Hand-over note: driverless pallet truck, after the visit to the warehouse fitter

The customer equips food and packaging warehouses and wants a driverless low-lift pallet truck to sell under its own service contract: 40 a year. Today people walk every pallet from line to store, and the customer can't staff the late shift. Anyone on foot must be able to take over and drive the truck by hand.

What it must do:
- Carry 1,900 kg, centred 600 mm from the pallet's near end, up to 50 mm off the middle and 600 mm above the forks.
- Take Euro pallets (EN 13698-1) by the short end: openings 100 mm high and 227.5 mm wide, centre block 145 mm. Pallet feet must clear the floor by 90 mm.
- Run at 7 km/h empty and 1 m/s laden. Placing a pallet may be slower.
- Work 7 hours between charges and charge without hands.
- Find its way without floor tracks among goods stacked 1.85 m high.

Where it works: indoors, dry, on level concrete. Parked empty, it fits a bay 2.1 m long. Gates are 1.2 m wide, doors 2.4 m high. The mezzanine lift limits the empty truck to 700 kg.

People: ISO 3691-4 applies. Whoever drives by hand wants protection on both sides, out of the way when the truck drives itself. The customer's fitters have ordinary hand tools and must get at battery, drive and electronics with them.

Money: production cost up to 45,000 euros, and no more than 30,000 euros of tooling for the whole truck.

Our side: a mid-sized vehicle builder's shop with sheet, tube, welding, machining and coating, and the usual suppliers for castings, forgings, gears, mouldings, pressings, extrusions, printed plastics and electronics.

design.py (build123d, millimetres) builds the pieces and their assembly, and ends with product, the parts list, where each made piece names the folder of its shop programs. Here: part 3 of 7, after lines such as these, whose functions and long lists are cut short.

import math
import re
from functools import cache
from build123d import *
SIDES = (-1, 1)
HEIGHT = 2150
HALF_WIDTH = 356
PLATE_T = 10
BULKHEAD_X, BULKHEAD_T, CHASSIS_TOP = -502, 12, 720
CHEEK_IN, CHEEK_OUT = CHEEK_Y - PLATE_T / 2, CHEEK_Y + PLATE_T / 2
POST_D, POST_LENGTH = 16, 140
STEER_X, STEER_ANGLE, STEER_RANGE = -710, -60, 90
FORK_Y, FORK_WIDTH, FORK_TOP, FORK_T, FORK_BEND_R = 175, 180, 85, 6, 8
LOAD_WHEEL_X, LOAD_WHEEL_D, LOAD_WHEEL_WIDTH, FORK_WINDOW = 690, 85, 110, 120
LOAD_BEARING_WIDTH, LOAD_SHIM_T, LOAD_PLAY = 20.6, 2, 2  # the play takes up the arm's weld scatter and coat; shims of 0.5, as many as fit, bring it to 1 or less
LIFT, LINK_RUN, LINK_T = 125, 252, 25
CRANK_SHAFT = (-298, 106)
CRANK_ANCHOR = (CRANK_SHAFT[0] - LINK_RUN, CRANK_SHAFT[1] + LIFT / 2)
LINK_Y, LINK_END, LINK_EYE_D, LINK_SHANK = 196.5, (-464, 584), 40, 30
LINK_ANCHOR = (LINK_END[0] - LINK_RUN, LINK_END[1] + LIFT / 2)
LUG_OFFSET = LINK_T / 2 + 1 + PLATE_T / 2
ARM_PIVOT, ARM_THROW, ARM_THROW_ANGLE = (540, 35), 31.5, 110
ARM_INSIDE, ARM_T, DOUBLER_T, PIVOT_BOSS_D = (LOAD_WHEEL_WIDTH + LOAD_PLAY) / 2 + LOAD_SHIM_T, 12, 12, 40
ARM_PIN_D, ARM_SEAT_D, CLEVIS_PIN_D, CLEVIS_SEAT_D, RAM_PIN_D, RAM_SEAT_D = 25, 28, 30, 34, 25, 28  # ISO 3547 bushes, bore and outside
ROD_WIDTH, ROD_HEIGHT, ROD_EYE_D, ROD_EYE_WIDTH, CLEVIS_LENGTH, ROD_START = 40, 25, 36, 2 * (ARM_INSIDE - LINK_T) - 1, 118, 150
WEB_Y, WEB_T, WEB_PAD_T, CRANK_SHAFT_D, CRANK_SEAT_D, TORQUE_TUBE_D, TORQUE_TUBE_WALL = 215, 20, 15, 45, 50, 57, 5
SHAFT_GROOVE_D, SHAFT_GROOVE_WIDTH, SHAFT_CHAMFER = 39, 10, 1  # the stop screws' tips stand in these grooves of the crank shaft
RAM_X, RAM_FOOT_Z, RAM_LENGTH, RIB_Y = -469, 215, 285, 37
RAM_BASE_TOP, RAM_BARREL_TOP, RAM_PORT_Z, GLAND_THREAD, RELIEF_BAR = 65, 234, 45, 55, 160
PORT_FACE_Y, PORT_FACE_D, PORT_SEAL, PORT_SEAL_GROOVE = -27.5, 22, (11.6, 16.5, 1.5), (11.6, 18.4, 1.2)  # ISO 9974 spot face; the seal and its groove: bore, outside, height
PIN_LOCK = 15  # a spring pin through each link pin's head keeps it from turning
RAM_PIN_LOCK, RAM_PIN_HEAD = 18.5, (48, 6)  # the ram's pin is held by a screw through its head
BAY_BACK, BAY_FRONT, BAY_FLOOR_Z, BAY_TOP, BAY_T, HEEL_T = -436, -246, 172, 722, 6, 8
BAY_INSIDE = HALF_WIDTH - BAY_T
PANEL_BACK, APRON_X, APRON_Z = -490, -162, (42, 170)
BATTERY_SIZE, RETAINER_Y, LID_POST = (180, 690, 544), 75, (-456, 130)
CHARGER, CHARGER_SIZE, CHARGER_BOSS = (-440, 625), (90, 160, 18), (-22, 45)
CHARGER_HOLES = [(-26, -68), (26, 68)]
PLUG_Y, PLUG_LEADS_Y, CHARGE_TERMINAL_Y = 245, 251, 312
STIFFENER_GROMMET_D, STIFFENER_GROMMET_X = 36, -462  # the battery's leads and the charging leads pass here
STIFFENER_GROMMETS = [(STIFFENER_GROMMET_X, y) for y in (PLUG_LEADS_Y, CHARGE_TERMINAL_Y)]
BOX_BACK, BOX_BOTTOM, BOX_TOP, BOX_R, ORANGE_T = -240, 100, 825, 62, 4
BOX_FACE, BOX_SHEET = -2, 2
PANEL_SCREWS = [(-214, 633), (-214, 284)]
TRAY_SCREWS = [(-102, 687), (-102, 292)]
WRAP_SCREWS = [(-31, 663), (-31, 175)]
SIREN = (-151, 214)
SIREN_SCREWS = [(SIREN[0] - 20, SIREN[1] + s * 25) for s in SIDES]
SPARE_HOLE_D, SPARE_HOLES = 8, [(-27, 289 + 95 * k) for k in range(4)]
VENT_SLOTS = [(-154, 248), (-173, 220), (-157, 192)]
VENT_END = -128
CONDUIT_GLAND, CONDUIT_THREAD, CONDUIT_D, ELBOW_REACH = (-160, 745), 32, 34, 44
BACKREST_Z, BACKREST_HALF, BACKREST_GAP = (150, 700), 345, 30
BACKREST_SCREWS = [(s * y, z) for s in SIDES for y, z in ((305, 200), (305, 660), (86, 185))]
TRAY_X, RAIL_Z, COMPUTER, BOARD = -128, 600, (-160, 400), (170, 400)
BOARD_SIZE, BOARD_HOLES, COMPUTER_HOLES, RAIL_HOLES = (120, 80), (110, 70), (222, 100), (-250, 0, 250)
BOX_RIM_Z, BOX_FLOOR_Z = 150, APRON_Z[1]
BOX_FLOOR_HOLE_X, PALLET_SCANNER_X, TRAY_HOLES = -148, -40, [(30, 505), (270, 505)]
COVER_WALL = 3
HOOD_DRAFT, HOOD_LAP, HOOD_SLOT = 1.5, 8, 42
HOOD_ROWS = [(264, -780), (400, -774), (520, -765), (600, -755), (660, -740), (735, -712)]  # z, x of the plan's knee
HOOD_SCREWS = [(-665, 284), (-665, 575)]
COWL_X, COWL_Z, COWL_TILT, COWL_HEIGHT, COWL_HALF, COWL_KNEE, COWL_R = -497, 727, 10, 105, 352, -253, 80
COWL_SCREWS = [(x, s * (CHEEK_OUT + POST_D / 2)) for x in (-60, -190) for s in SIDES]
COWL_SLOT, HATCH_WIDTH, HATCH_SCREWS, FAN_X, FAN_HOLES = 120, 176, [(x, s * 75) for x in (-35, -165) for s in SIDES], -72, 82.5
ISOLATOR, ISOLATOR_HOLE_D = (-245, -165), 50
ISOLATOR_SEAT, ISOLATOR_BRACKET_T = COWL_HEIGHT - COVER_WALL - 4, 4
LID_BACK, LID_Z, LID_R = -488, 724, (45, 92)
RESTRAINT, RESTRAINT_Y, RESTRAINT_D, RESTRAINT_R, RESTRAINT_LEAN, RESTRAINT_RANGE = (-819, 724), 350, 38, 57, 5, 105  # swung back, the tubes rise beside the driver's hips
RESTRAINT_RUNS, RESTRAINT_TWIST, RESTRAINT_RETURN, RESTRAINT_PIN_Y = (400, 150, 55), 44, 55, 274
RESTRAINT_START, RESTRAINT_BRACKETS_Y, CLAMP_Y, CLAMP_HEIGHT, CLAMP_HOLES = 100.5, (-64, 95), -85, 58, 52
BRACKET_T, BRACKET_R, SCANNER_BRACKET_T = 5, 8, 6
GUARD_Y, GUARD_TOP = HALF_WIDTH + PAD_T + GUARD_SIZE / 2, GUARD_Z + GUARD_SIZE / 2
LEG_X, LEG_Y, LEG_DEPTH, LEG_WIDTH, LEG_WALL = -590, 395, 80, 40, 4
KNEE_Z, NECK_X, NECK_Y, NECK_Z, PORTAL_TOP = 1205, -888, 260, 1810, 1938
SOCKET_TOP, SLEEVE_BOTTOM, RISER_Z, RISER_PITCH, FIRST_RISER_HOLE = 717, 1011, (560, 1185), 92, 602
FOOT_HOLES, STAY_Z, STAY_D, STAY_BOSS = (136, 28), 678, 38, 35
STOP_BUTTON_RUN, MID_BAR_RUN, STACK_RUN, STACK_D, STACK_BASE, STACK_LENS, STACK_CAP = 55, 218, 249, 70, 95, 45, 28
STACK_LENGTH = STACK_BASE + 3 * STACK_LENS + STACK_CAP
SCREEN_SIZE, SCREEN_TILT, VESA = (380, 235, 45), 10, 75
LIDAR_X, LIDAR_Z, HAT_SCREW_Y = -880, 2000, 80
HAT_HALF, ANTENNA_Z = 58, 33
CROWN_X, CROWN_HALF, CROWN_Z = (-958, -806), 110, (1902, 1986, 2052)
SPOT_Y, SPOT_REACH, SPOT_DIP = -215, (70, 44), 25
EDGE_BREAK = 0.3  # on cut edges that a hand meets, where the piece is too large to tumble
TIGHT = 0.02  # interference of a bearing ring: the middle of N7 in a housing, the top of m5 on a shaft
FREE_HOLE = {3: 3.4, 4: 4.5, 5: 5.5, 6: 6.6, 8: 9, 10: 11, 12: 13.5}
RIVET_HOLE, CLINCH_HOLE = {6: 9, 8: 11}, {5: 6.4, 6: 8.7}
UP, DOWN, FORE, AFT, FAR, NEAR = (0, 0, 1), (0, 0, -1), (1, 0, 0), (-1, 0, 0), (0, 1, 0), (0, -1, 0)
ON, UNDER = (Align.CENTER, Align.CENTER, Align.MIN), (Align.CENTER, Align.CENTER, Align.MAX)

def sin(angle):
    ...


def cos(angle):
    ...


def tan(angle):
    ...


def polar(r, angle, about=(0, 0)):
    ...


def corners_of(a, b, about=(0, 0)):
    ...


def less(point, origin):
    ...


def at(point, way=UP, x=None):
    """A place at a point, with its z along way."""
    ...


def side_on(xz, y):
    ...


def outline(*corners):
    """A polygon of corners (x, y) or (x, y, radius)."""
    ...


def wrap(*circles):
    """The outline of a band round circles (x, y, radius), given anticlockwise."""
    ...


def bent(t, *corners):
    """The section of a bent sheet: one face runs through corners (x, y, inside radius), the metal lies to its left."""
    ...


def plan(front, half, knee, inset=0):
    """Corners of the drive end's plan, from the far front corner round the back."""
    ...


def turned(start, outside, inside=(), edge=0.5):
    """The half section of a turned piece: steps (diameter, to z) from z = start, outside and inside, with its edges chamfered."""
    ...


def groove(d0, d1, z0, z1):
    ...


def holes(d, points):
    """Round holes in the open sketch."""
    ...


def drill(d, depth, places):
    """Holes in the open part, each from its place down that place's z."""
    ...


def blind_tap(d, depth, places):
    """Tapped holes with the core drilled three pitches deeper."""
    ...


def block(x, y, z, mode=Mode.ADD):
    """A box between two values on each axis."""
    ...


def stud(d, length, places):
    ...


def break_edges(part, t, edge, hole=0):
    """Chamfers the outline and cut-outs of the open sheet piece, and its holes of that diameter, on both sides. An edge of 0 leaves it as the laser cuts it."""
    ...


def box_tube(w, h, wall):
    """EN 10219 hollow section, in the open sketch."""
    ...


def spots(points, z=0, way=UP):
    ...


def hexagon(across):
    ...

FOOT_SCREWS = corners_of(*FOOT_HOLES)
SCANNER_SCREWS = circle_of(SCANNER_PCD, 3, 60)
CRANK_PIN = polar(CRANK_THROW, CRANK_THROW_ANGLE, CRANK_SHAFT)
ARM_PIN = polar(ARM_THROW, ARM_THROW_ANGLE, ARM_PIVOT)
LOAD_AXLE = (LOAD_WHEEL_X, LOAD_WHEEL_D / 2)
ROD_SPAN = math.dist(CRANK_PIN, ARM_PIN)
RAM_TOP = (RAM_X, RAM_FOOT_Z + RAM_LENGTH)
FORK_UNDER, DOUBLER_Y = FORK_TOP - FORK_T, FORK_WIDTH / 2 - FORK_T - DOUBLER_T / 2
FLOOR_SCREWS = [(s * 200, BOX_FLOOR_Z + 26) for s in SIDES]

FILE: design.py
@cache
def make_apron(edge=EDGE_BREAK):
    """Wraps the bay's foot round to the fork; origin at its mid height. The crank shaft goes in through its hole."""
    with BuildPart() as part:
        extrude(bent(BAY_T, (PANEL_BACK, -BAY_INSIDE), (APRON_X, -BAY_INSIDE, 48), (APRON_X, -FORK_Y - FORK_WIDTH / 2)), (APRON_Z[1] - APRON_Z[0]) / 2, both=True)
        drill(CRANK_SHAFT_D + 5, BAY_T, [at((CRANK_SHAFT[0], -BAY_INSIDE, 0), NEAR)])
        break_edges(part, BAY_T, edge)
    return part.part


@cache
def make_bay_stiffener():
    """Takes the upper links' push to both bay sides."""
    back = PANEL_BACK - BAY_BACK
    with BuildPart() as part:
        with BuildSketch():
            add(outline((0, -BAY_INSIDE), (0, BAY_INSIDE), (back, BAY_INSIDE, 8), (back, -BAY_INSIDE, 8)))
            holes(STIFFENER_GROMMET_D, [(x - BAY_BACK, y) for x, y in STIFFENER_GROMMETS])
            holes(POST_D + 0.2, [(LID_POST[0] - BAY_BACK, s * LID_POST[1]) for s in SIDES])
            holes(8, [(LID_POST[0] - BAY_BACK, s * RETAINER_Y + k * 14) for s in SIDES for k in SIDES])
        extrude(amount=-PLATE_T)
    return part.part


@cache
def make_ram_rib():
    """Spreads the ram's push over the back wall."""
    wall, low = less((BAY_BACK, BAY_FLOOR_Z + 4), RAM_TOP)
    top = BAY_TOP - PLATE_T - RAM_TOP[1]
    with BuildPart() as part:
        with BuildSketch(Plane.XZ):
            add(wrap((0, 0, 24), (wall - 8, low, 0), (wall, low, 0), (wall, top, 0), (wall - 34, top, 0)))
            holes(RAM_PIN_D, [(0, 0)])
            holes(5, [(0, -RAM_PIN_LOCK)])
        extrude(amount=PLATE_T / 2, both=True)
    return part.part


@cache
def make_link_lug():
    """Origin at the pin.."""
    wall, top = less((BAY_BACK, BAY_TOP - PLATE_T), LINK_END)
    with BuildPart() as part:
        with BuildSketch(Plane.XZ):
            add(wrap((0, 0, 22), (wall - 8, -70, 0), (wall, -70, 0), (wall, top, 0), (wall - 30, top, 0)))
            holes(20, [(0, 0)])
            holes(4, [(0, PIN_LOCK)])
        extrude(amount=PLATE_T / 2, both=True)
    return part.part


# ---------------------------------------------------------------- lift linkage
@cache
def make_bell_crank(edge=EDGE_BREAK):
    """Origin at the crank shaft."""
    anchor, pin = less(CRANK_ANCHOR, CRANK_SHAFT), less(CRANK_PIN, CRANK_SHAFT)
    with BuildPart() as part:
        with BuildSketch(Plane.XZ):
            add(wrap((0, 0, 36), (*anchor, 24), (*pin, 26)))
            holes(CRANK_SEAT_D, [(0, 0)])
            holes(23, [anchor])
            holes(CLEVIS_SEAT_D, [pin])
        extrude(amount=LINK_T / 2, both=True)
        break_edges(part, LINK_T, edge)
    return part.part


@cache
def make_torque_tube():
    half = FORK_Y - LINK_T / 2
    with BuildPart() as part:
        revolve(turned(-half, [(TORQUE_TUBE_D, half)], [(TORQUE_TUBE_D - 2 * TORQUE_TUBE_WALL, half)], 0), Axis.Z)
    return part.part


SHAFT_GROOVES = [(s * WEB_Y - SHAFT_GROOVE_WIDTH / 2, s * WEB_Y + SHAFT_GROOVE_WIDTH / 2) for s in SIDES]


@cache
def make_crank_shaft():
    """A stop screw in each groove keeps it from walking out of the heel webs; the grooves' chamfers spare the bushes' lining."""
    d, half = CRANK_SHAFT_D - PIN_PLAY, WEB_Y + WEB_T / 2 + 2
    grooves = [step for start, end in SHAFT_GROOVES for step in ((d, start), (SHAFT_GROOVE_D, end))]
    with BuildPart() as part:
        revolve(turned(-half, [*grooves, (d, half)], edge=SHAFT_CHAMFER), Axis.Z)
    return part.part


@cache
def make_upper_link():
    """Its shank passes over the cheek's grommet. Origin at its pin on the fork frame."""
    anchor = less(LINK_ANCHOR, LINK_END)
    with BuildPart() as part:
        with BuildSketch(Plane.XZ) as sketch:
            add(wrap((0, 0, LINK_SHANK / 2), (*anchor, LINK_SHANK / 2)))
            with Locations((0, 0), anchor):
                Circle(LINK_EYE_D / 2)
            fillet([corner for edge in sketch.edges().filter_by(GeomType.LINE) for corner in edge.vertices()], LINK_EYE_D / 2)
            holes(23, [(0, 0), anchor])
        extrude(amount=LINK_T / 2, both=True)
    return part.part


PIN_D, PIN_PLAY, CLEVIS_WIDTH, CLEVIS_HEIGHT, CLEVIS_GAP, CLEVIS_NECK, CLEVIS_R, ROD_RELIEF = 19.96, 0.03, 50, 40, LINK_T + 1, 34, 9, (-16, -12)
TINE_WAIST, ROD_SCALLOP = (63, 6), polar(ARM_THROW, -36)  # length and depth; where the arm's pivot stands from the rod's eye with the forks up
TINE_Y, ARM_LUG_Y, ROD_LOCK_WAY = (CLEVIS_WIDTH + CLEVIS_GAP) / 4, ARM_INSIDE - LINK_T / 2, Vector(side_on(polar(1, ARM_THROW_ANGLE + 90), 0))
ROD_LOCK = at(Vector(side_on(less(ARM_PIN, ARM_PIVOT), 0)) + ROD_LOCK_WAY * 24, ROD_LOCK_WAY)
LINK_GRIP, RAM_GRIP = 2 * LUG_OFFSET + PLATE_T, 2 * RIB_Y + PLATE_T
CLIP_GROOVE = (15, -LINK_GRIP - 4.55, -LINK_GRIP - 3)  # DIN 6799: diameter and flanks; the 3 mm take up the welded lugs' scatter
ARM_BRIDGE_X, ARM_BRIDGE_Z, LOAD_BEARING_Y = 88, (-8, 22), LOAD_WHEEL_WIDTH / 2 - LOAD_BEARING_WIDTH


@cache
def make_link_pin():
    """A headed pin with a groove for a DIN 6799 clip; origin under its head."""
    root, low, high = CLIP_GROOVE
    with BuildPart() as part:
        revolve(turned(low - 4.45, [(PIN_D, 0), (2 * PIN_LOCK + 8, 4)]), Axis.Z)
        drill(4, 4, [Pos(PIN_LOCK, 0, 4)])
        groove(root, PIN_D + 1, low, high)
    return part.part


@cache
def make_ram_pin():
    """Goes in from the far side, and is drawn by the M8 thread in its head; origin under that head."""
    wide, high = RAM_PIN_HEAD
    with BuildPart() as part:
        revolve(turned(-RAM_GRIP - 2, [(RAM_PIN_D - PIN_PLAY, 0), (wide, high)], edge=1), Axis.Z)
        drill(FREE_HOLE[5], high, [Pos(RAM_PIN_LOCK, 0, high)])
        blind_tap(8, 12, [Pos(0, 0, high)])
    return part.part


@cache
def make_plain_axle(d, half, pin):
    """An axle along z, with a cross hole for its spring pin."""
    with BuildPart() as part:
        revolve(turned(-half, [(d - PIN_PLAY, half)], edge=1), Axis.Z)
        drill(5, d + 2, [at((d / 2 + 1, 0, pin), FORE)])
    return part.part


def make_arm_pivot():
    return make_plain_axle(ARM_PIN_D, FORK_WIDTH / 2 - 1, DOUBLER_Y)


def make_load_axle():
    return make_plain_axle(ARM_PIN_D, ARM_INSIDE + ARM_T + 1, ARM_INSIDE + ARM_T / 2)


def make_clevis_pin():
    return make_plain_axle(CLEVIS_PIN_D, CLEVIS_WIDTH / 2, TINE_Y)


def make_rod_pin():
    return make_plain_axle(ARM_PIN_D, ARM_INSIDE, ARM_LUG_Y)


@cache
def make_clevis():
    """Along +z from its pin, at the origin; tapped M22 x 1.5. Either way up, the tines' waist clears the torque tube's weld and the web pad."""
    side, half, end = CLEVIS_HEIGHT / 2, CLEVIS_GAP / 2, CLEVIS_LENGTH - CLEVIS_NECK
    with BuildPart() as part:
        block((-side, side), (-CLEVIS_WIDTH / 2, CLEVIS_WIDTH / 2), (-23, CLEVIS_LENGTH))
        extrude(Plane.YZ * outline((-half, -25), (half, -25), (half, end, CLEVIS_R), (-half, end, CLEVIS_R)), side, both=True, mode=Mode.SUBTRACT)
        for s in SIDES:
            block((s * (side - TINE_WAIST[1]), s * side), (-CLEVIS_WIDTH / 2, CLEVIS_WIDTH / 2), (end - TINE_WAIST[0], end), Mode.SUBTRACT)
        drill(CLEVIS_PIN_D, CLEVIS_WIDTH, [at((0, CLEVIS_WIDTH / 2, 0), FAR)])
        drill(5, CLEVIS_HEIGHT, [at((side, TINE_Y, 0), FORE)])
        drill(22, 40, [Pos(0, 0, CLEVIS_LENGTH)])
    return part.part


@cache
def make_rod_end():
    """M22 x 1.5, welded on the push rod at z = 0."""
    with BuildPart() as part:
        revolve(turned(CLEVIS_LENGTH - 28 - ROD_START, [(22, -12), (24, 0)], edge=1), Axis.Z)
        groove(19.5, 23, *ROD_RELIEF)
    return part.part


@cache
def make_push_rod():
    """Along -z from the saddle for its eye, at the origin. A scallop in its underside keeps rod and weld off the arm's pivot."""
    with BuildPart() as part:
        block((-ROD_HEIGHT / 2, ROD_HEIGHT / 2), (-ROD_WIDTH / 2, ROD_WIDTH / 2), (ROD_START - ROD_SPAN, -14))
        drill(ROD_EYE_D, ROD_WIDTH, [at(side_on(xz, ROD_WIDTH / 2), FAR) for xz in ((0, 0), ROD_SCALLOP)])
    return part.part


@cache
def make_rod_eye():
    with BuildPart() as part:
        revolve(turned(-ROD_EYE_WIDTH / 2, [(ROD_EYE_D, ROD_EYE_WIDTH / 2)], [(ARM_SEAT_D, ROD_EYE_WIDTH / 2)], 0), Axis.Z)
    return part.part


@cache
def make_arm_cheek():
    """Carries the load axle, and begins clear of the pivot's boss; origin at the arm's pivot."""
    axle, back = less(LOAD_AXLE, ARM_PIVOT), PIVOT_BOSS_D / 2 + 12
    with BuildPart() as part:
        with BuildSketch(Plane.XZ):
            add(wrap((back, -6, 8), (*axle, 21), (back, 22, 8)))
            holes(ARM_PIN_D, [axle])
        extrude(amount=ARM_T / 2, both=True)
        drill(5, 60, [Pos(axle[0], 0, axle[1] + 30)])
    return part.part


@cache
def make_arm_lug():
    """Takes the rod's push to the pivot, at the origin: 20 mm of plate stand behind the bush, where it pulls."""
    pin, (low, high) = less(ARM_PIN, ARM_PIVOT), ARM_BRIDGE_Z
    with BuildPart() as part:
        with BuildSketch(Plane.XZ):
            add(wrap((-12, 0, 22), (0, 0, 22), (ARM_BRIDGE_X, low, 0), (ARM_BRIDGE_X, high, 0), (*pin, ROD_EYE_D / 2)))
            holes(ARM_SEAT_D, [(0, 0)])
            holes(ARM_PIN_D, [pin])
        extrude(amount=LINK_T / 2, both=True)
        drill(5, 60, [ROD_LOCK])
    return part.part


@cache
def make_arm_bridge():
    with BuildPart() as part:
        block((ARM_BRIDGE_X, ARM_BRIDGE_X + ARM_T), (-ARM_INSIDE, ARM_INSIDE), ARM_BRIDGE_Z)
    return part.part


@cache
def make_load_wheel():
    """Bought, with seats for two 3205 bearings."""
    half = LOAD_WHEEL_WIDTH / 2
    with BuildPart() as part:
        revolve(turned(-half, [(LOAD_WHEEL_D, half)], [(52 - TIGHT, -LOAD_BEARING_Y), (45, LOAD_BEARING_Y), (52 - TIGHT, half)], 1.5), Axis.Z)
    return part.part


# ---------------------------------------------------------------- ram: origins at its foot pin
RAM_SEALS = {"Wear strip": (43, RAM_BARREL_TOP - 6, 10), "Wiper": (46, RAM_BARREL_TOP + 12, 4)}  # groove diameter, z, width
PISTON_SEAL_Z, PISTON_TOP = RAM_BASE_TOP + 4, RAM_BASE_TOP + 20
GLAND_Z = PISTON_TOP + LIFT


@cache
def make_ram_eye():
    with BuildPart() as part:
        with BuildSketch(Plane.XZ):
            add(wrap((0, 0, 21), (21, 30, 0), (-21, 30, 0)))
            holes(23, [(0, 0)])
        extrude(amount=LINK_T / 2, both=True)
    return part.part


@cache
def make_ram_base():
    """Oil enters by the spot-faced port, ISO 9974-1 M14 x 1.5, and rises under the piston."""
    with BuildPart() as part:
        revolve(turned(30, [(60, RAM_BASE_TOP - 5), (49.8, RAM_BASE_TOP)]), Axis.Z)
        drill(8, RAM_BASE_TOP - RAM_PORT_Z + 4, [Pos(0, 0, RAM_BASE_TOP)])
        drill(PORT_FACE_D, 5, [at((0, PORT_FACE_Y, RAM_PORT_Z), FAR)])
        drill(14, 15, [at((0, PORT_FACE_Y, RAM_PORT_Z), NEAR)])
        drill(12.5, 36, [at((0, -30, RAM_PORT_Z), NEAR)])
    return part.part


@cache
def make_ram_barrel():
    """Threaded M55 x 1.5 for the gland, so that the seal passes the thread and enters by a 15 degree cone. The room over the piston breathes through a hole."""
    thread, core = RAM_BARREL_TOP - 20, GLAND_THREAD - 1.5
    with BuildPart() as part:
        revolve(turned(RAM_BASE_TOP - 5, [(60, RAM_BARREL_TOP)], [(50, thread), (GLAND_THREAD, RAM_BARREL_TOP)]), Axis.Z)
        with Locations((0, 0, thread)):
            Cone(25, core / 2, (core / 2 - 25) / tan(15), align=UNDER, mode=Mode.SUBTRACT)
        drill(3, 7, [at((0, 30, GLAND_Z - 1), FAR)])
    return part.part


@cache
def make_piston():
    """Piston and rod in one."""
    with BuildPart() as part:
        revolve(turned(RAM_BASE_TOP, [(49.9, PISTON_TOP), (39.95, RAM_LENGTH + 22)], edge=1), Axis.Z)
        groove(42, 51, PISTON_SEAL_Z, PISTON_SEAL_Z + 6)
        drill(RAM_SEAT_D, 42, [at((0, 21, RAM_LENGTH), FAR)])
    return part.part


@cache
def make_ram_gland():
    with BuildPart() as part:
        revolve(turned(GLAND_Z, [(49.92, RAM_BARREL_TOP - 18), (GLAND_THREAD, RAM_BARREL_TOP), (60, RAM_BARREL_TOP + 20)], [(40.3, RAM_BARREL_TOP + 20)]), Axis.Z)
        groove(GLAND_THREAD - 2.4, GLAND_THREAD + 1, RAM_BARREL_TOP - 3, RAM_BARREL_TOP)
        for d, z, width in RAM_SEALS.values():
            groove(38, d, z, z + width)
        drill(5, 4, [at((s * 30, 0, RAM_BARREL_TOP + 11), (s, 0, 0)) for s in SIDES])
    return part.part


@cache
def make_hose_fitting():
    """Bought, with a stud end to ISO 9974-2: its collar seats on the spot face, at z = 0, and squeezes the seal by a fifth."""
    neck, wide, deep = PORT_SEAL_GROOVE
    with BuildPart() as part:
        revolve(turned(-12, [(14, -2.5), (neck, 0), (PORT_FACE_D - 1, 3), (16, 20)], edge=0.3), Axis.Z)
        extrude(Plane.XY.offset(3) * hexagon(19), 7)
        groove(neck, wide, 0, deep)
        drill(7, 32, [Pos(0, 0, 20)])
    return part.part


@cache
def make_gland(d, length):
    """A cable fitting, with its thread below z = 0."""
    with BuildPart() as part:
        Cylinder(d / 2, length, align=UNDER)
        extrude(hexagon(d + 4), 6)
        stud(d + 2, 18, [Pos()])
        drill(0.72 * d, 40, [Pos(0, 0, 18)])
    return part.part


# ---------------------------------------------------------------- battery
PLUG_TAPS = [Pos(0, PLUG_Y + y, BATTERY_SIZE[2]) for y in (-36, 36)]


@cache
def make_battery():
    x, y, z = BATTERY_SIZE
    with BuildPart() as part:
        with BuildSketch():
            RectangleRounded(x, y, 6)
        extrude(amount=z)
        drill(6, 12, PLUG_TAPS)
        block((-40, 40), (CHARGE_TERMINAL_Y - 16, CHARGE_TERMINAL_Y + 16), (z, z + 26))
        for s in SIDES:  # lifting eyes
            extrude(Plane.XZ.offset(s * 170) * wrap((0, z + 24, 22), (-28, z, 0), (28, z, 0)), 3, both=True)
        drill(26, y, [at((0, y / 2, z + 24), FAR)])
    return part.part


@cache
def make_battery_plug():
    with BuildPart() as part:
        block((-12, 12), (-45, 45), (0, 7))
        block((-55, 55), (-27, 27), (0, 36))
        drill(FREE_HOLE[6], 7, [Pos(0, y, 7) for y in (-36, 36)])
    return part.part


@cache
def make_charging_contacts():
    """Bought pad that the charging station's brushes press on; its two rails are dead until the battery asks for charge. Origin on its back."""
    wide, high, deep = CHARGER_SIZE
    with BuildPart() as part:
        with BuildSketch(Plane.XZ):
            RectangleRounded(wide, high, 6)
        extrude(amount=-deep)
        for s in SIDES:
            block((-wide / 2 + 6, wide / 2 - 6), (deep, deep + 2), (s * 12, s * 52))
        stud(30, BAY_T + 2, [at(side_on(CHARGER_BOSS, 0), NEAR)])
        drill(FREE_HOLE[6], deep, [at(side_on(p, deep), FAR) for p in CHARGER_HOLES])
        drill(11, 8, [at(side_on(p, deep), FAR) for p in CHARGER_HOLES])
    return part.part


@cache
def make_battery_retainer():
    """Reaches from the stiffener over the battery; origin between its screws."""
    with BuildPart() as part:
        with BuildSketch():
            add(outline((-15, -28, 5), (90, -18, 8), (90, 18, 8), (-15, 28, 5)))
            holes(FREE_HOLE[8], [(0, k * 14) for k in SIDES])
        extrude(amount=BAY_T)
    return part.part


# ---------------------------------------------------------------- covers
COWL = Pos(COWL_X, 0, COWL_Z) * Rot(0, -COWL_TILT, 0)
HOOD_TOP = Plane(COWL).offset(HOOD_LAP)
COLUMN_IN_COWL = COWL_HEIGHT * tan(COWL_TILT) + (STEER_X - COWL_X) / cos(COWL_TILT)  # where the steering axis crosses the cowl's top
SHAFT_IN_COWL = (COWL.inverse() * Pos(side_on(RESTRAINT, 0))).position
FORM_DRAFT, FORM_EDGE_R = 3, 9


def hood_half(z):
    return HALF_WIDTH - (z - HOOD_ROWS[0][0]) * tan(HOOD_DRAFT)


HOOD_SPOTS = [at((x, s * hood_half(z), z), (0, s * cos(HOOD_DRAFT), sin(HOOD_DRAFT))) for s in SIDES for x, z in HOOD_SCREWS]


def hood_body(inset):
    """The hood's form, run on past its trim lines."""
    (z0, knee0), (z1, knee1) = HOOD_ROWS[0], HOOD_ROWS[-1]
    rows = [(z0 - 30, knee0 - 1.3), *HOOD_ROWS, (z1 + 30, knee1 + 14)]
    return Solid.make_loft([(Plane.XY.offset(z) * outline(*plan(BULKHEAD_X + 50 - inset - (z - z0) * tan(FORM_DRAFT), hood_half(z), knee, inset))).outer_wire() for z, knee in rows])


@cache
def make_hood():
    """The beige hood round the drive end. With the cowl off, the stays lifted out of their slots and the restraints up, it draws straight back."""
    with BuildPart() as part:
        add(hood_body(0))
        add(hood_body(COVER_WALL), mode=Mode.SUBTRACT)
        block((-1000, BULKHEAD_X - 1), (-400, 400), (HOOD_ROWS[0][0], HOOD_ROWS[-1][0]), Mode.INTERSECT)
        drill(FREE_HOLE[6], 10, [place * Pos(0, 0, 2) for place in HOOD_SPOTS])
        split(bisect_by=HOOD_TOP, keep=Keep.BOTTOM)
        drill(HOOD_SLOT, 800, [at((LEG_X, 400, STAY_Z), FAR)])
        block((LEG_X - HOOD_SLOT / 2, LEG_X + HOOD_SLOT / 2), (-400, 400), (STAY_Z, COWL_Z + HOOD_LAP), Mode.SUBTRACT)  # behind the legs
    return part.part


def cowl_body(inset, skirt=0):
    """The top cover's form; skirt runs it on below its rim."""
    with BuildPart() as part:
        grow = skirt * tan(FORM_DRAFT) - inset
        extrude(Plane.XY.offset(-skirt) * outline(*plan(grow, COWL_HALF, COWL_KNEE, -grow)), COWL_HEIGHT - inset + skirt, taper=FORM_DRAFT)
        fillet(part.edges().group_by(Axis.Z)[-1].filter_by(lambda e: e.center().X < -30), COWL_R - inset)
        fillet(part.faces().sort_by(Axis.X)[-1].edges().filter_by(lambda e: e.center().Z > 1), FORM_EDGE_R - inset)
    return part.part

@cache
def make_cowl():
    """The black top cover, which laps over the hood; origin at the front of its rim. Its slots, let it lift off the restraints and the isolator, and draw back from the tiller."""
    x, _, z = SHAFT_IN_COWL
    with BuildPart() as part:
        add(cowl_body(0))
        add(cowl_body(COVER_WALL, 5), mode=Mode.SUBTRACT)
        drill(FREE_HOLE[6], 10, spots(COWL_SCREWS, COWL_HEIGHT))
        drill(RIVET_HOLE[6], 10, spots(HATCH_SCREWS, COWL_HEIGHT))
        drill(ISOLATOR_HOLE_D, 10, spots([ISOLATOR], COWL_HEIGHT))
        extrude(wrap((COLUMN_IN_COWL, 0, COWL_SLOT / 2), (20, 0, COWL_SLOT / 2)), COWL_HEIGHT, mode=Mode.SUBTRACT)
        extrude(Plane.XZ * wrap((x, z, RESTRAINT_D / 2 + 4), (x, -20, RESTRAINT_D / 2 + 4)), COWL_HALF, both=True, mode=Mode.SUBTRACT)
    return part.part


FAN_SCREWS = corners_of(FAN_HOLES, FAN_HOLES, (FAN_X, 0))


@cache
def make_cowl_hatch():
    """Closes the cowl's slot and carries the fan, which draws air up through the drive compartment."""
    t, top, foot = BOX_SHEET, COWL_HEIGHT, 4
    with BuildPart() as part:
        extrude(Plane.XZ * bent(t, (COLUMN_IN_COWL, top), (0.5 - top * tan(FORM_DRAFT), top, FORM_EDGE_R), (0.5 - foot * tan(FORM_DRAFT), foot)), HATCH_WIDTH / 2, both=True)
        drill(COWL_SLOT + 2, t, [Pos(COLUMN_IN_COWL, 0, top + t)])
        drill(FREE_HOLE[6], t, spots(HATCH_SCREWS, top + t))
        drill(FREE_HOLE[4], t, spots(FAN_SCREWS, top + t))
        with BuildSketch(Plane.XY.offset(top)), Locations((FAN_X, 0)), GridLocations(9, 0, 8, 1):
            SlotOverall(72, 5, rotation=90)
        extrude(amount=t, mode=Mode.SUBTRACT)
    return part.part


FAN_TAPS = spots(corners_of(FAN_HOLES, FAN_HOLES))


@cache
def make_drive_fan():
    """Bought 92 mm fan, below z = 0.."""
    with BuildPart() as part:
        with BuildSketch():
            RectangleRounded(92, 92, 5)
            holes(88, [(0, 0)])
            Circle(18)
        extrude(amount=-25)
        with Locations((0, 0, -23)), PolarLocations(0, 2):
            Box(90, 4, 4)
        drill(4, 12, FAN_TAPS)
    return part.part


def lid_body(inset, skirt=0):
    """The lid's form: its shoulders widen toward the forks."""
    length, high, lean = BAY_FRONT - 2 - LID_BACK, BOX_TOP - LID_Z - inset, tan(FORM_DRAFT)
    def section(half, *radii):
        return outline((-half - skirt * lean, -skirt), (half + skirt * lean, -skirt), (half - high * lean, high, *radii), (high * lean - half, high, *radii))
    with BuildPart() as part:
        loft([Plane.YZ.offset(x) * section(HALF_WIDTH - inset, r - inset) for x, r in zip((-length / 2 - 2, length / 2 + 2), LID_R)], ruled=True)
        extrude(Plane.XZ * section(length / 2 - inset), 400, both=True, mode=Mode.INTERSECT)
        fillet([e for face in (part.faces().sort_by(Axis.X)[k] for k in (0, -1)) for e in face.edges() if e.center().Z > 1 - skirt], FORM_EDGE_R - inset)
    return part.part


LID_X = (LID_BACK + BAY_FRONT - 2) / 2


@cache
def make_lid():
    """The battery lid; origin in the middle of its rim."""
    with BuildPart() as part:
        add(lid_body(0))
        add(lid_body(COVER_WALL, 5), mode=Mode.SUBTRACT)
        drill(FREE_HOLE[6], 10, spots([(LID_POST[0] - LID_X, s * LID_POST[1]) for s in SIDES], BOX_TOP - LID_Z))
    return part.part


@cache
def make_isolator_bracket():
    """Welded inside the near cheek, so that the isolator and its cables stay when the cowl comes off."""
    t, cheek = ISOLATOR_BRACKET_T, -CHEEK_IN - ISOLATOR[1]
    with BuildPart() as part:
        extrude(Plane.YZ * bent(t, (24, 0), (cheek, 0, BRACKET_R), (cheek, -ISOLATOR_SEAT)), 23, both=True)
        drill(22.3, t, [Pos()])
    return part.part


@cache
def make_isolator():
    """Bought battery isolator: its red collar, with the threaded body below."""
    with BuildPart() as part:
        revolve(turned(-30, [(22, 0), (44, 12), (30, 22)], edge=1.5), Axis.Z)
        add(make_isolator_knob(), mode=Mode.SUBTRACT)
    return part.part


@cache
def make_isolator_knob():
    with BuildPart() as part:
        extrude(Plane.XZ * outline((-14, 22), (14, 22), (18, 44, 9), (-18, 44, 9)), 7, both=True)
        revolve(turned(8, [(14, 12), (10, 22)], edge=0), Axis.Z)
    return part.part


@cache
def make_panel_nut():
    """The ring nut of a 22 mm panel device."""
    with BuildPart() as part:
        revolve(turned(0, [(29, 6)], [(22, 6)]), Axis.Z)
    return part.part


@cache
def make_data_plate():
    """Self-adhesive, left blank."""
    with BuildPart() as part:
        with BuildSketch(Plane.XZ):
            RectangleRounded(138, 367, 4)
        extrude(amount=0.5)
    return part.part


# ---------------------------------------------------------------- side restraints
RESTRAINT_DOWN = Vector(-sin(RESTRAINT_LEAN), 0, -cos(RESTRAINT_LEAN))


def restraint_moves(s):
    """Feed, bend angle and the way of each bend, from the cross shaft outward."""
    inward = Vector(-cos(RESTRAINT_LEAN) * cos(RESTRAINT_TWIST), -s * sin(RESTRAINT_TWIST), sin(RESTRAINT_LEAN) * cos(RESTRAINT_TWIST))
    return [(RESTRAINT_Y - RESTRAINT_R - RESTRAINT_START, 90, RESTRAINT_DOWN), (RESTRAINT_RUNS[0], 180, inward), (RESTRAINT_RUNS[1], RESTRAINT_RETURN, -inward)]


def restraint_path(s):
    here, way, path = Vector(0, s * RESTRAINT_START, 0), Vector(0, s, 0), []
    for feed, angle, toward in restraint_moves(s):
        path.append(Edge.make_line(here, here := here + way * feed))
        arc = [here + (way * sin(a) + toward * (1 - cos(a))) * RESTRAINT_R for a in (0, angle / 2, angle)]
        path.append(Edge.make_three_point_arc(*arc))
        here, way = arc[-1], way * cos(angle) + toward * sin(angle)
    return [*path, Edge.make_line(here, here + way * RESTRAINT_RUNS[2])]


@cache
def make_restraint(s):
    """A side restraint, folded down; origin in the middle of the cross shaft."""
    with BuildPart() as part:
        with BuildSketch(Plane((0, s * RESTRAINT_START, 0), z_dir=(0, s, 0))):
            Circle(RESTRAINT_D / 2)
            holes(RESTRAINT_D - 5, [(0, 0)])
        sweep(path=Wire(restraint_path(s)))
        drill(14, 44, [Pos(0, s * RESTRAINT_PIN_Y, 22)])
    return part.part


def make_near_restraint():
    return make_restraint(-1)


def make_far_restraint():
    return make_restraint(1)


@cache
def make_restraint_shaft():
    with BuildPart() as part:
        with BuildSketch(Plane.XZ):
            Circle(16)
            holes(24, [(0, 0)])
        extrude(amount=RESTRAINT_PIN_Y + 18, both=True)
        drill(14, 36, [Pos(0, s * RESTRAINT_PIN_Y, 18) for s in SIDES])
        drill(8, 36, [Pos(0, y, 18) for y in RESTRAINT_BRACKETS_Y])
    return part.part


@cache
def make_clamp_part(z0, z1):
    """A half or the cover plate of a DIN 3015 tube clamp, group 5."""
    with BuildPart() as part:
        with BuildSketch(Plane.XY.offset(z0)):
            RectangleRounded(71, 30, 3)
            holes(FREE_HOLE[6], [(s * CLAMP_HOLES / 2, 0) for s in SIDES])
        extrude(amount=z1 - z0)
        drill(32, 40, [at((0, 20, 0), FAR)])
    return part.part


@cache
def make_tube_plug():
    """Its ribs are squeezed in the restraint's end, at z = 0.."""
    with BuildPart() as part:
        revolve(turned(-14, [(RESTRAINT_D - 4, 0), (RESTRAINT_D, 4)], [(RESTRAINT_D - 12, 0), (0, 4)], 1), Axis.Z)
    return part.part


@cache
def make_restraint_pad():
    """A length of rubber section, along z."""
    with BuildPart() as part:
        with BuildSketch():
            with Locations((20, 0)):
                RectangleRounded(18, 24, 4)
            holes(RESTRAINT_D, [(0, 0)])
        extrude(amount=230)
    return part.part


# ---------------------------------------------------------------- electronics box
@cache
def make_orange_plate(far=False, edge=EDGE_BREAK):
    with BuildPart() as part:
        with BuildSketch(Plane.XZ):
            add(outline((BOX_BACK, BOX_BOTTOM), (0, BOX_BOTTOM, 3), (0, BOX_TOP, BOX_R), (BOX_BACK, BOX_TOP, 3)))
            holes(200, [(BOX_BACK - 3, BOX_BOTTOM - 15)])
            holes(FREE_HOLE[6], PANEL_SCREWS + TRAY_SCREWS + WRAP_SCREWS + SIREN_SCREWS)
            holes(SPARE_HOLE_D, SPARE_HOLES)
            for x, z in VENT_SLOTS:
                add(wrap((x + 3.5, z, 3.5), (VENT_END - 3.5, z, 3.5)), mode=Mode.SUBTRACT)
            if far:
                holes(CONDUIT_THREAD + 0.5, [CONDUIT_GLAND])
        extrude(amount=ORANGE_T / 2, both=True)
        break_edges(part, ORANGE_T, edge, SPARE_HOLE_D)
    return part.part


def make_far_orange_plate(edge=EDGE_BREAK):
    return make_orange_plate(True, edge)


@cache
def make_box_cover(edge=EDGE_BREAK):
    """Wraps the box's top and front, with a flange for each orange plate."""
    top, t, r = BOX_TOP - 2, BOX_SHEET, 2
    with BuildPart() as part:
        extrude(Plane.XZ * bent(t, (BOX_FACE, BOX_RIM_Z), (BOX_FACE, top, BOX_R - 2 - t), (BAY_FRONT, top)), HALF_WIDTH - 0.5, both=True)
        for s in SIDES:
            block((BOX_FACE - t, BOX_FACE), (s * (HALF_WIDTH - t - r - 2), s * HALF_WIDTH), (BOX_RIM_Z, BACKREST_Z[1] + 3), Mode.SUBTRACT)
        extrude(Plane.XY.offset(BOX_RIM_Z) * bent(t, (-46, -HALF_WIDTH), (BOX_FACE, -HALF_WIDTH, r), (BOX_FACE, HALF_WIDTH, r), (-46, HALF_WIDTH)), BACKREST_Z[1] - BOX_RIM_Z)
        drill(CLINCH_HOLE[6], t, [at(side_on(p, s * HALF_WIDTH), (0, s, 0)) for p in WRAP_SCREWS for s in SIDES] + [at((BOX_FACE, y, z), FORE) for y, z in BACKREST_SCREWS])
        break_edges(part, t, edge)
    return part.part


@cache
def make_conduit_gland(elbow):
    """Its thread lies below z = 0."""
    d, bore = CONDUIT_D + 8, CONDUIT_THREAD - 5
    mouth = at((ELBOW_REACH, 0, ELBOW_REACH), FORE) if elbow else Pos(0, 0, 24)
    with BuildPart() as part:
        Cylinder(CONDUIT_THREAD / 2, 12, align=UNDER)
        extrude(hexagon(d + 2), 6)
        stud(d, ELBOW_REACH + d / 2 + 2 if elbow else 24, [Pos()])
        stud(d - 2, ELBOW_REACH if elbow else 24, [mouth * Rot(180, 0, 0)])
        drill(bore, ELBOW_REACH + 26, [Pos(0, 0, ELBOW_REACH + 14)])
        drill(bore - 1, ELBOW_REACH, [mouth])
        drill(CONDUIT_D, 16, [mouth])
    return part.part


@cache
def make_backrest(edge=EDGE_BREAK):
    """Keeps the load off the box; origin on the box's face."""
    face = BACKREST_GAP + 3
    with BuildPart() as part:
        extrude(Plane.XY.offset(BACKREST_Z[0]) * bent(3, (0, -BACKREST_HALF), (face, -BACKREST_HALF, 3), (face, BACKREST_HALF, 3), (0, BACKREST_HALF)), BACKREST_Z[1] - BACKREST_Z[0])
        block((0, face), (-70, 70), (0, BACKREST_Z[0] + 18), Mode.SUBTRACT)
        drill(FREE_HOLE[6], 3, [at((face, y, z), FORE) for y, z in BACKREST_SCREWS])
        break_edges(part, 3, edge)
    return part.part


@cache
def make_hex_spacer():
    with BuildPart() as part:
        extrude(hexagon(10), BACKREST_GAP)
        Cylinder(3, 8, align=UNDER)
        drill(6, 12, [Pos(0, 0, BACKREST_GAP)])
    return part.part


TRAY_NUTS = corners_of(*COMPUTER_HOLES, COMPUTER) + [(y, RAIL_Z) for y in RAIL_HOLES]


@cache
def make_tray():
    """Carries the computer, the rail and the board."""
    with BuildPart() as part:
        extrude(Plane.XY.offset(270) * bent(3, (46, HALF_WIDTH), (0, HALF_WIDTH, 3), (0, -HALF_WIDTH, 3), (46, -HALF_WIDTH)), 440)
        drill(CLINCH_HOLE[6], 3, [at((x - TRAY_X, s * HALF_WIDTH, z), (0, s, 0)) for x, z in TRAY_SCREWS for s in SIDES])
        drill(CLINCH_HOLE[5], 3, [at((3, y, z), FORE) for y, z in TRAY_NUTS])
        drill(4.2, 3, [at((3, y, z), FORE) for y, z in corners_of(*BOARD_HOLES, BOARD)])
        drill(50, 3, [at((3, y, z), FORE) for y, z in TRAY_HOLES])
    return part.part


@cache
def make_box_floor(edge=EDGE_BREAK):
    """Closes the box from below and holds the pallet scanner's plane above the forks."""
    x = BAY_FRONT + HEEL_T
    front = BOX_FACE - 6 - x
    with BuildPart() as part:
        extrude(Plane.XZ * bent(3, (0, BOX_FLOOR_Z + 45), (0, BOX_FLOOR_Z, 3), (front, BOX_FLOOR_Z)), HALF_WIDTH - 1, both=True)
        for s in SIDES:
            block((0, 44), (s * (BAY_INSIDE - 1), s * HALF_WIDTH), (0, BOX_TOP), Mode.SUBTRACT)
            block((front - 40, front), (s * (HALF_WIDTH - 9), s * HALF_WIDTH), (0, BOX_TOP), Mode.SUBTRACT)
        drill(FREE_HOLE[8], 3, [at((3, y, z), FORE) for y, z in FLOOR_SCREWS])
        drill(FREE_HOLE[5], 3, spots([(PALLET_SCANNER_X - x + u, v) for u, v in SCANNER_SCREWS], BOX_FLOOR_Z + 3))
        drill(30, 3, [Pos(BOX_FLOOR_HOLE_X - x, 0, BOX_FLOOR_Z + 3)])
        break_edges(part, 3, edge)
    return part.part


VENT_TAPS = [at((*less(p, SIREN), 0), DOWN) for p in SIREN_SCREWS]


@cache
def make_vent_unit(fan):
    """The siren or the fan behind a plate's slots.."""
    with BuildPart() as part:
        block((-30, 50), (-38, 38), (0, 32))
        drill(56, 32 if fan else 14, [at((17, 0, 0), DOWN)])
        if fan:
            stud(24, 32, [Pos(17, 0)])
            block((-12, 46), (-2, 2), (26, 32))
        drill(6, 12, VENT_TAPS)
    return part.part


@cache
def make_din_rail():
    """EN 60715 top-hat rail, 35 x 7.5, along x.."""
    with BuildPart() as part:
        extrude(Plane.YZ * outline((-13.5, 0), (13.5, 0), (13.5, 6.5), (17.5, 6.5), (17.5, 7.5), (12.5, 7.5), (12.5, 1), (-12.5, 1), (-12.5, 7.5), (-17.5, 7.5), (-17.5, 6.5), (-13.5, 6.5)), 280, both=True)
        drill(FREE_HOLE[5], 1, spots([(x, 0) for x in RAIL_HOLES], 1))
    return part.part


RAIL_GEAR = {"Safety controller": (-200, 90, 100), "Ethernet switch": (-110, 50, 90), "Radio": (-50, 45, 90), "Safety relay": (40, 45, 100), "DC converter": (120, 60, 100), "Fuse block": (205, 70, 55)}  # y, width, depth


@cache
def make_rail_gear(name):
    """A bought module that clips on the rail, with a terminal strip above and below.."""
    _, wide, deep = RAIL_GEAR[name]
    with BuildPart() as part:
        extrude(Plane.YZ * outline((-55, 3), (55, 3), (55, deep - 22), (38, deep - 22), (38, deep), (-38, deep), (-38, deep - 22), (-55, deep - 22)), wide / 2, both=True)
        block((-wide, wide), (-17.5, 17.5), (0, 7.5), Mode.SUBTRACT)
    return part.part


@cache
def make_computer():
    """Bought fanless computer.."""
    with BuildPart() as part:
        with BuildSketch():
            RectangleRounded(COMPUTER_HOLES[0] + 16, 130, 5)
            holes(FREE_HOLE[5], corners_of(*COMPUTER_HOLES))
        extrude(amount=3)
        block((-100, 100), (-75, 75), (0, 55))
        with Locations((0, 0, 55)), GridLocations(14, 0, 14, 1):
            Box(4, 150, 14, align=ON)
    return part.part


@cache
def make_io_board():
    """Switches lamps, siren and fan, and reads the fork tip sensors, over CAN.."""
    with BuildPart() as part:
        with BuildSketch():
            RectangleRounded(*BOARD_SIZE, 3)
            holes(3.2, corners_of(*BOARD_HOLES))
        extrude(amount=1.6)
    return part.part


# ---------------------------------------------------------------- portal
FOOT_Z = GUARD_TOP + PLATE_T
RISER_HOLES = [FIRST_RISER_HOLE + k * RISER_PITCH for k in range(7)]
SOCKET_HOLES, SLEEVE_HOLES = RISER_HOLES[:2], RISER_HOLES[-2:]
LEAN = math.degrees(math.atan2(LEG_X - NECK_X, NECK_Z - KNEE_Z))
STACK_SCREW_RUNS = (40, STACK_LENGTH - 40)
STACK_OFFSET = 10 + STACK_D / 2
CRUSH_HOLE = 14.2  # a tube round the stay's screw keeps the leg from being crushed


def knee(s):
    return Vector(LEG_X, s * LEG_Y, KNEE_Z)


def neck(s):
    return Vector(NECK_X, s * NECK_Y, NECK_Z)


def slant(s):
    """The frame of a leg's leaning part: an upright one tipped over at the knee."""
    way = neck(s) - knee(s)
    return Location(knee(s), Vector(UP).cross(way), Vector(UP).get_angle(way))


def mitre(s):
    """The normal of a leg's two mitres."""
    return (Vector(UP) + (neck(s) - knee(s)).normalized()).normalized()


def leg_face(s, run, out=1):
    """A place on the outer (or inner) face of the leaning part, with z out of that face and x up the leg."""
    return at((0, out * s * LEG_WIDTH / 2, run), (0, out * s, 0), UP)


MID_BAR = Pos((slant(1) * Pos(0, 0, MID_BAR_RUN)).position.X, 0, (slant(1) * Pos(0, 0, MID_BAR_RUN)).position.Z) * Rot(0, -LEAN, 0)
SCREEN_BEND_X, SCREEN_BOLTS = -53, [(5, y) for y in (-35, 35)]
SCREEN = MID_BAR * Pos(SCREEN_BEND_X, 0, LEG_WIDTH / 2) * Rot(0, LEAN - SCREEN_TILT, 0)
VESA_HOLES = corners_of(VESA, VESA, (0, 78))
BAR_SCREWS = [at((LEG_DEPTH / 2, -305, 0), FORE), at((18, 118, -LEG_WIDTH / 2), DOWN)]
CROWN_SCREWS = [(s * 78, PORTAL_TOP - 20) for s in SIDES]
CROWN_NUTS = [at((s * LEG_DEPTH / 2, y, z - PORTAL_TOP), (s, 0, 0)) for s in SIDES for y, z in CROWN_SCREWS]
TOP_BAR_NUTS = spots(corners_of(40, 2 * HAT_SCREW_Y) + [(s * 20, SPOT_Y) for s in SIDES]) + CROWN_NUTS


@cache
def make_leg_foot():
    with BuildPart() as part:
        with BuildSketch():
            RectangleRounded(FOOT_HOLES[0] + 34, 70, 8)
            SlotOverall(60, 26, mode=Mode.SUBTRACT)
            holes(FREE_HOLE[8], FOOT_SCREWS)
        extrude(amount=PLATE_T)
    return part.part


@cache
def make_leg_socket():
    """Origin at its foot."""
    with BuildPart() as part:
        with BuildSketch():
            box_tube(LEG_DEPTH, LEG_WIDTH, LEG_WALL)
        extrude(amount=SOCKET_TOP - FOOT_Z)
        chamfer(part.edges().group_by(Axis.Z)[-1], EDGE_BREAK)
        drill(FREE_HOLE[8], LEG_WALL, [at((LEG_DEPTH / 2, 0, z - FOOT_Z), FORE) for z in SOCKET_HOLES])
        drill(CRUSH_HOLE, LEG_WIDTH, [at((0, LEG_WIDTH / 2, STAY_Z - FOOT_Z), FAR)])
    return part.part


@cache
def make_leg_riser():
    """Its row of holes sets the portal's height; origin at its foot."""
    with BuildPart() as part:
        with BuildSketch():
            box_tube(LEG_DEPTH - 10, LEG_WIDTH - 10, LEG_WALL)
        extrude(amount=RISER_Z[1] - RISER_Z[0])
        drill(RIVET_HOLE[8], LEG_WALL, [at((LEG_DEPTH / 2 - 5, 0, z - RISER_Z[0]), FORE) for z in RISER_HOLES])
        drill(CRUSH_HOLE, LEG_WIDTH, [at((-1, LEG_WIDTH / 2, STAY_Z - RISER_Z[0]), FAR)])
    return part.part


@cache
def make_leg_stay():
    """Braces a leg to the cheek, through the hood; origin on its boss. With its long screw out, it lifts from the hood's slot."""
    end = LEG_Y - LEG_WIDTH / 2 - CHEEK_OUT - STAY_BOSS
    with BuildPart() as part:
        revolve(turned(0, [(STAY_D, end - 22), (60, end)], edge=1), Axis.Z)
        drill(FREE_HOLE[10], end, [Pos(0, 0, end)])
    return part.part


@cache
def make_leg_sleeve(s):
    """Origin at the knee."""
    with BuildPart() as part:
        with BuildSketch(Plane.XY.offset(SLEEVE_BOTTOM - KNEE_Z)):
            box_tube(LEG_DEPTH, LEG_WIDTH, LEG_WALL)
        extrude(amount=KNEE_Z - SLEEVE_BOTTOM + 30)
        chamfer(part.edges().group_by(Axis.Z)[0], EDGE_BREAK)
        split(bisect_by=Plane((0, 0, 0), z_dir=mitre(s)), keep=Keep.BOTTOM)
        drill(FREE_HOLE[8], LEG_WALL, [at((LEG_DEPTH / 2, 0, z - KNEE_Z), FORE) for z in SLEEVE_HOLES])
    return part.part


@cache
def make_leg_slant(s):
    """Origin at the knee."""
    length, m = (neck(s) - knee(s)).length, mitre(s)
    with BuildPart() as part:
        with BuildSketch(Plane.XY.offset(-30)):
            box_tube(LEG_DEPTH, LEG_WIDTH, LEG_WALL)
        extrude(amount=length + 60)
        split(bisect_by=Plane((0, 0, 0), z_dir=(-m.X, -m.Y, m.Z)), keep=Keep.TOP)
        split(bisect_by=Plane((0, 0, length), z_dir=(-m.X, -m.Y, m.Z)), keep=Keep.BOTTOM)
        drill(22.3, LEG_WALL, [leg_face(s, STOP_BUTTON_RUN)])  # IEC 60947-5-1 panel hole
        drill(36, LEG_WALL, [leg_face(s, STOP_BUTTON_RUN, -1)])
        drill(RIVET_HOLE[6], LEG_WALL, [leg_face(s, STACK_RUN + run) for run in STACK_SCREW_RUNS])
        drill(14, LEG_WALL, [leg_face(s, STACK_RUN - 36)])
    return part.part


@cache
def make_leg_neck(s):
    """Origin at the upper mitre."""
    top = PORTAL_TOP - 3 - NECK_Z
    with BuildPart() as part:
        with BuildSketch(Plane.XY.offset(-30)):
            box_tube(LEG_DEPTH, LEG_WIDTH, LEG_WALL)
        extrude(amount=top + 30)
        split(bisect_by=Plane((0, 0, 0), z_dir=mitre(s)), keep=Keep.TOP)
        drill(22, LEG_WALL, [at((0, -s * LEG_WIDTH / 2, top - 17), (0, -s, 0))])
    return part.part


@cache
def make_leg_cap():
    with BuildPart() as part:
        with BuildSketch():
            RectangleRounded(LEG_DEPTH - 1, LEG_WIDTH - 1, 7.5)
            holes(26, [(0, 0)])
        extrude(amount=3)
    return part.part


@cache
def make_cable_tie():
    """Round a leg's section, with a loop behind it for the screen's two leads."""
    back, half = -LEG_DEPTH / 2, LEG_WIDTH / 2
    def band(grow):
        return outline((-back + grow, -half - grow, 8 + grow), (-back + grow, half + grow, 8 + grow), (back - 10 - grow, half + grow, 14 + grow), (back - 10 - grow, -half - grow, 14 + grow))
    with BuildPart() as part:
        extrude(band(1.2), 5)
        extrude(band(0), 5, mode=Mode.SUBTRACT)
        block((back + 12, back + 20), (half, half + 5), (-1, 6))
    return part.part


@cache
def make_mid_bar():
    with BuildPart() as part:
        with BuildSketch(Plane.XZ):
            box_tube(LEG_DEPTH, LEG_WIDTH, LEG_WALL)
        extrude(amount=LEG_Y, both=True)
        for s in SIDES:
            split(bisect_by=Plane(MID_BAR.inverse() * slant(s) * leg_face(s, MID_BAR_RUN, -1)), keep=Keep.TOP)
        drill(RIVET_HOLE[8], LEG_WALL, spots(SCREEN_BOLTS, LEG_WIDTH / 2))
        drill(5, LEG_WALL, BAR_SCREWS)
    return part.part


@cache
def make_top_bar():
    """Origin in the middle of its top face."""
    with BuildPart() as part:
        with BuildSketch(Plane.XZ), Locations((0, -LEG_WIDTH / 2)):
            box_tube(LEG_DEPTH, LEG_WIDTH, LEG_WALL)
        extrude(amount=NECK_Y - LEG_WIDTH / 2, both=True)
        drill(RIVET_HOLE[6], LEG_WALL, TOP_BAR_NUTS)
        drill(25, LEG_WALL, [Pos(0, 0, 0)])
    return part.part


LIDAR_SCREWS = corners_of(44, 60)
LIDAR_TAPS = spots(LIDAR_SCREWS, 0, DOWN)


@cache
def make_lidar_bracket():
    """A top hat on the top bar.."""
    high, wide, foot = LIDAR_Z - PORTAL_TOP, HAT_HALF, HAT_SCREW_Y + 16
    with BuildPart() as part:
        extrude(Plane.YZ.offset(-38) * bent(3, (-foot, 0), (3 - wide, 0, 3), (3 - wide, high - 3, 3), (wide - 3, high - 3, 3), (wide - 3, 0, 3), (foot, 0)), 76)
        drill(FREE_HOLE[6], 3, spots(corners_of(40, 2 * HAT_SCREW_Y), 3))
        drill(FREE_HOLE[5], 3, spots([(LIDAR_X - NECK_X + x, y) for x, y in LIDAR_SCREWS], high))
        drill(24, 3, [Pos(LIDAR_X - NECK_X, 0, high)])
        drill(12.3, 3, [at((0, wide, ANTENNA_Z), FAR)])
    return part.part


@cache
def make_antenna():
    """Bought puck on an M12 stud."""
    with BuildPart() as part:
        revolve(Plane.XZ * outline((0, -12), (6, -12), (6, 0), (20, 0), (19, 15, 6), (0, 15)), Axis.Z)
    return part.part


@cache
def make_lidar():
    """Bought navigation lidar; origin under its base."""
    with BuildPart() as part:
        with BuildSketch():
            RectangleRounded(110, 130, 16)
        extrude(amount=72)
        with BuildSketch(Plane.XY.offset(72)):
            RectangleRounded(98, 114, 16)  # the hood stands back from a ledge
        extrude(amount=22, taper=22)
        fillet(part.edges().group_by(Axis.Z)[-1], 3)
        with BuildSketch(Plane.XY.offset(63)):  # the seam under its hood
            RectangleRounded(114, 134, 18)
            RectangleRounded(106, 126, 14, mode=Mode.SUBTRACT)
        extrude(amount=3, mode=Mode.SUBTRACT)
        drill(5, 12, LIDAR_TAPS)
    return part.part


@cache
def make_lidar_optics():
    top = HEIGHT - LIDAR_Z
    with BuildPart() as part:
        revolve(Plane.XZ * outline((0, 94), (39, 94), (54, top - 22, 5), (49, top, 4), (0, top)), Axis.Z)
    return part.part


CAMERA_Z, CAMERA_HOLES = 2024, 110
CAMERA_TAPS = spots([(s * CAMERA_HOLES / 2, 0) for s in SIDES], 0, DOWN)


@cache
def make_crown():
    """The housing round the top lidar; origin in the middle of the top bar's top face."""
    (back, front), (low, shoulder, top) = [x - NECK_X for x in CROWN_X], [z - PORTAL_TOP for z in CROWN_Z]
    def form(inset):
        rows = [(low - inset, front, CROWN_HALF), (shoulder, front, CROWN_HALF), (top - inset, front - 12, 80)]
        return [Plane.XY.offset(z) * outline(*[(x, y, 10 - inset) for x, y in ((back + inset, inset - h), (f - inset, inset - h), (f - inset, h - inset), (back + inset, h - inset))]) for z, f, h in rows]
    with BuildPart() as part:
        loft(form(0), ruled=True)
        loft(form(3), ruled=True, mode=Mode.SUBTRACT)
        for y, z in CROWN_SCREWS:
            block((back + 1, front - 1), (y - 10, y + 10), (low, z - PORTAL_TOP + 10))
            drill(FREE_HOLE[6], 200, [at((front, y, z - PORTAL_TOP), FORE)])
            for s, x in zip(SIDES, (back, front)):
                drill(13, abs(x) - LEG_DEPTH / 2 - 11, [at((x, y, z - PORTAL_TOP), (s, 0, 0))])
        block((-LEG_DEPTH / 2 - 0.1, LEG_DEPTH / 2 + 0.1), (-150, 150), (low, 0.3), Mode.SUBTRACT)
        with BuildSketch(Plane.XY.offset(top)), Locations((LIDAR_X - NECK_X, 0)):
            RectangleRounded(112, 132, 17)
        extrude(amount=-6, mode=Mode.SUBTRACT)
        drill(FREE_HOLE[4], 4, [at((back, s * CAMERA_HOLES / 2, CAMERA_Z - PORTAL_TOP), AFT) for s in SIDES])
        drill(12, 4, [at((back, 0, CAMERA_Z - PORTAL_TOP), AFT)])
        drill(22, 5, [at((-25, -CROWN_HALF, 32), NEAR)])
    return part.part


@cache
def make_camera():
    """Bought 3D camera; origin on its back."""
    with BuildPart() as part:
        with BuildSketch():
            SlotOverall(160, 36)
        extrude(amount=32)
        drill(16, 2, spots([(x, 0) for x in (-55, -15, 55)], 32))
        drill(4, 8, CAMERA_TAPS)
    return part.part
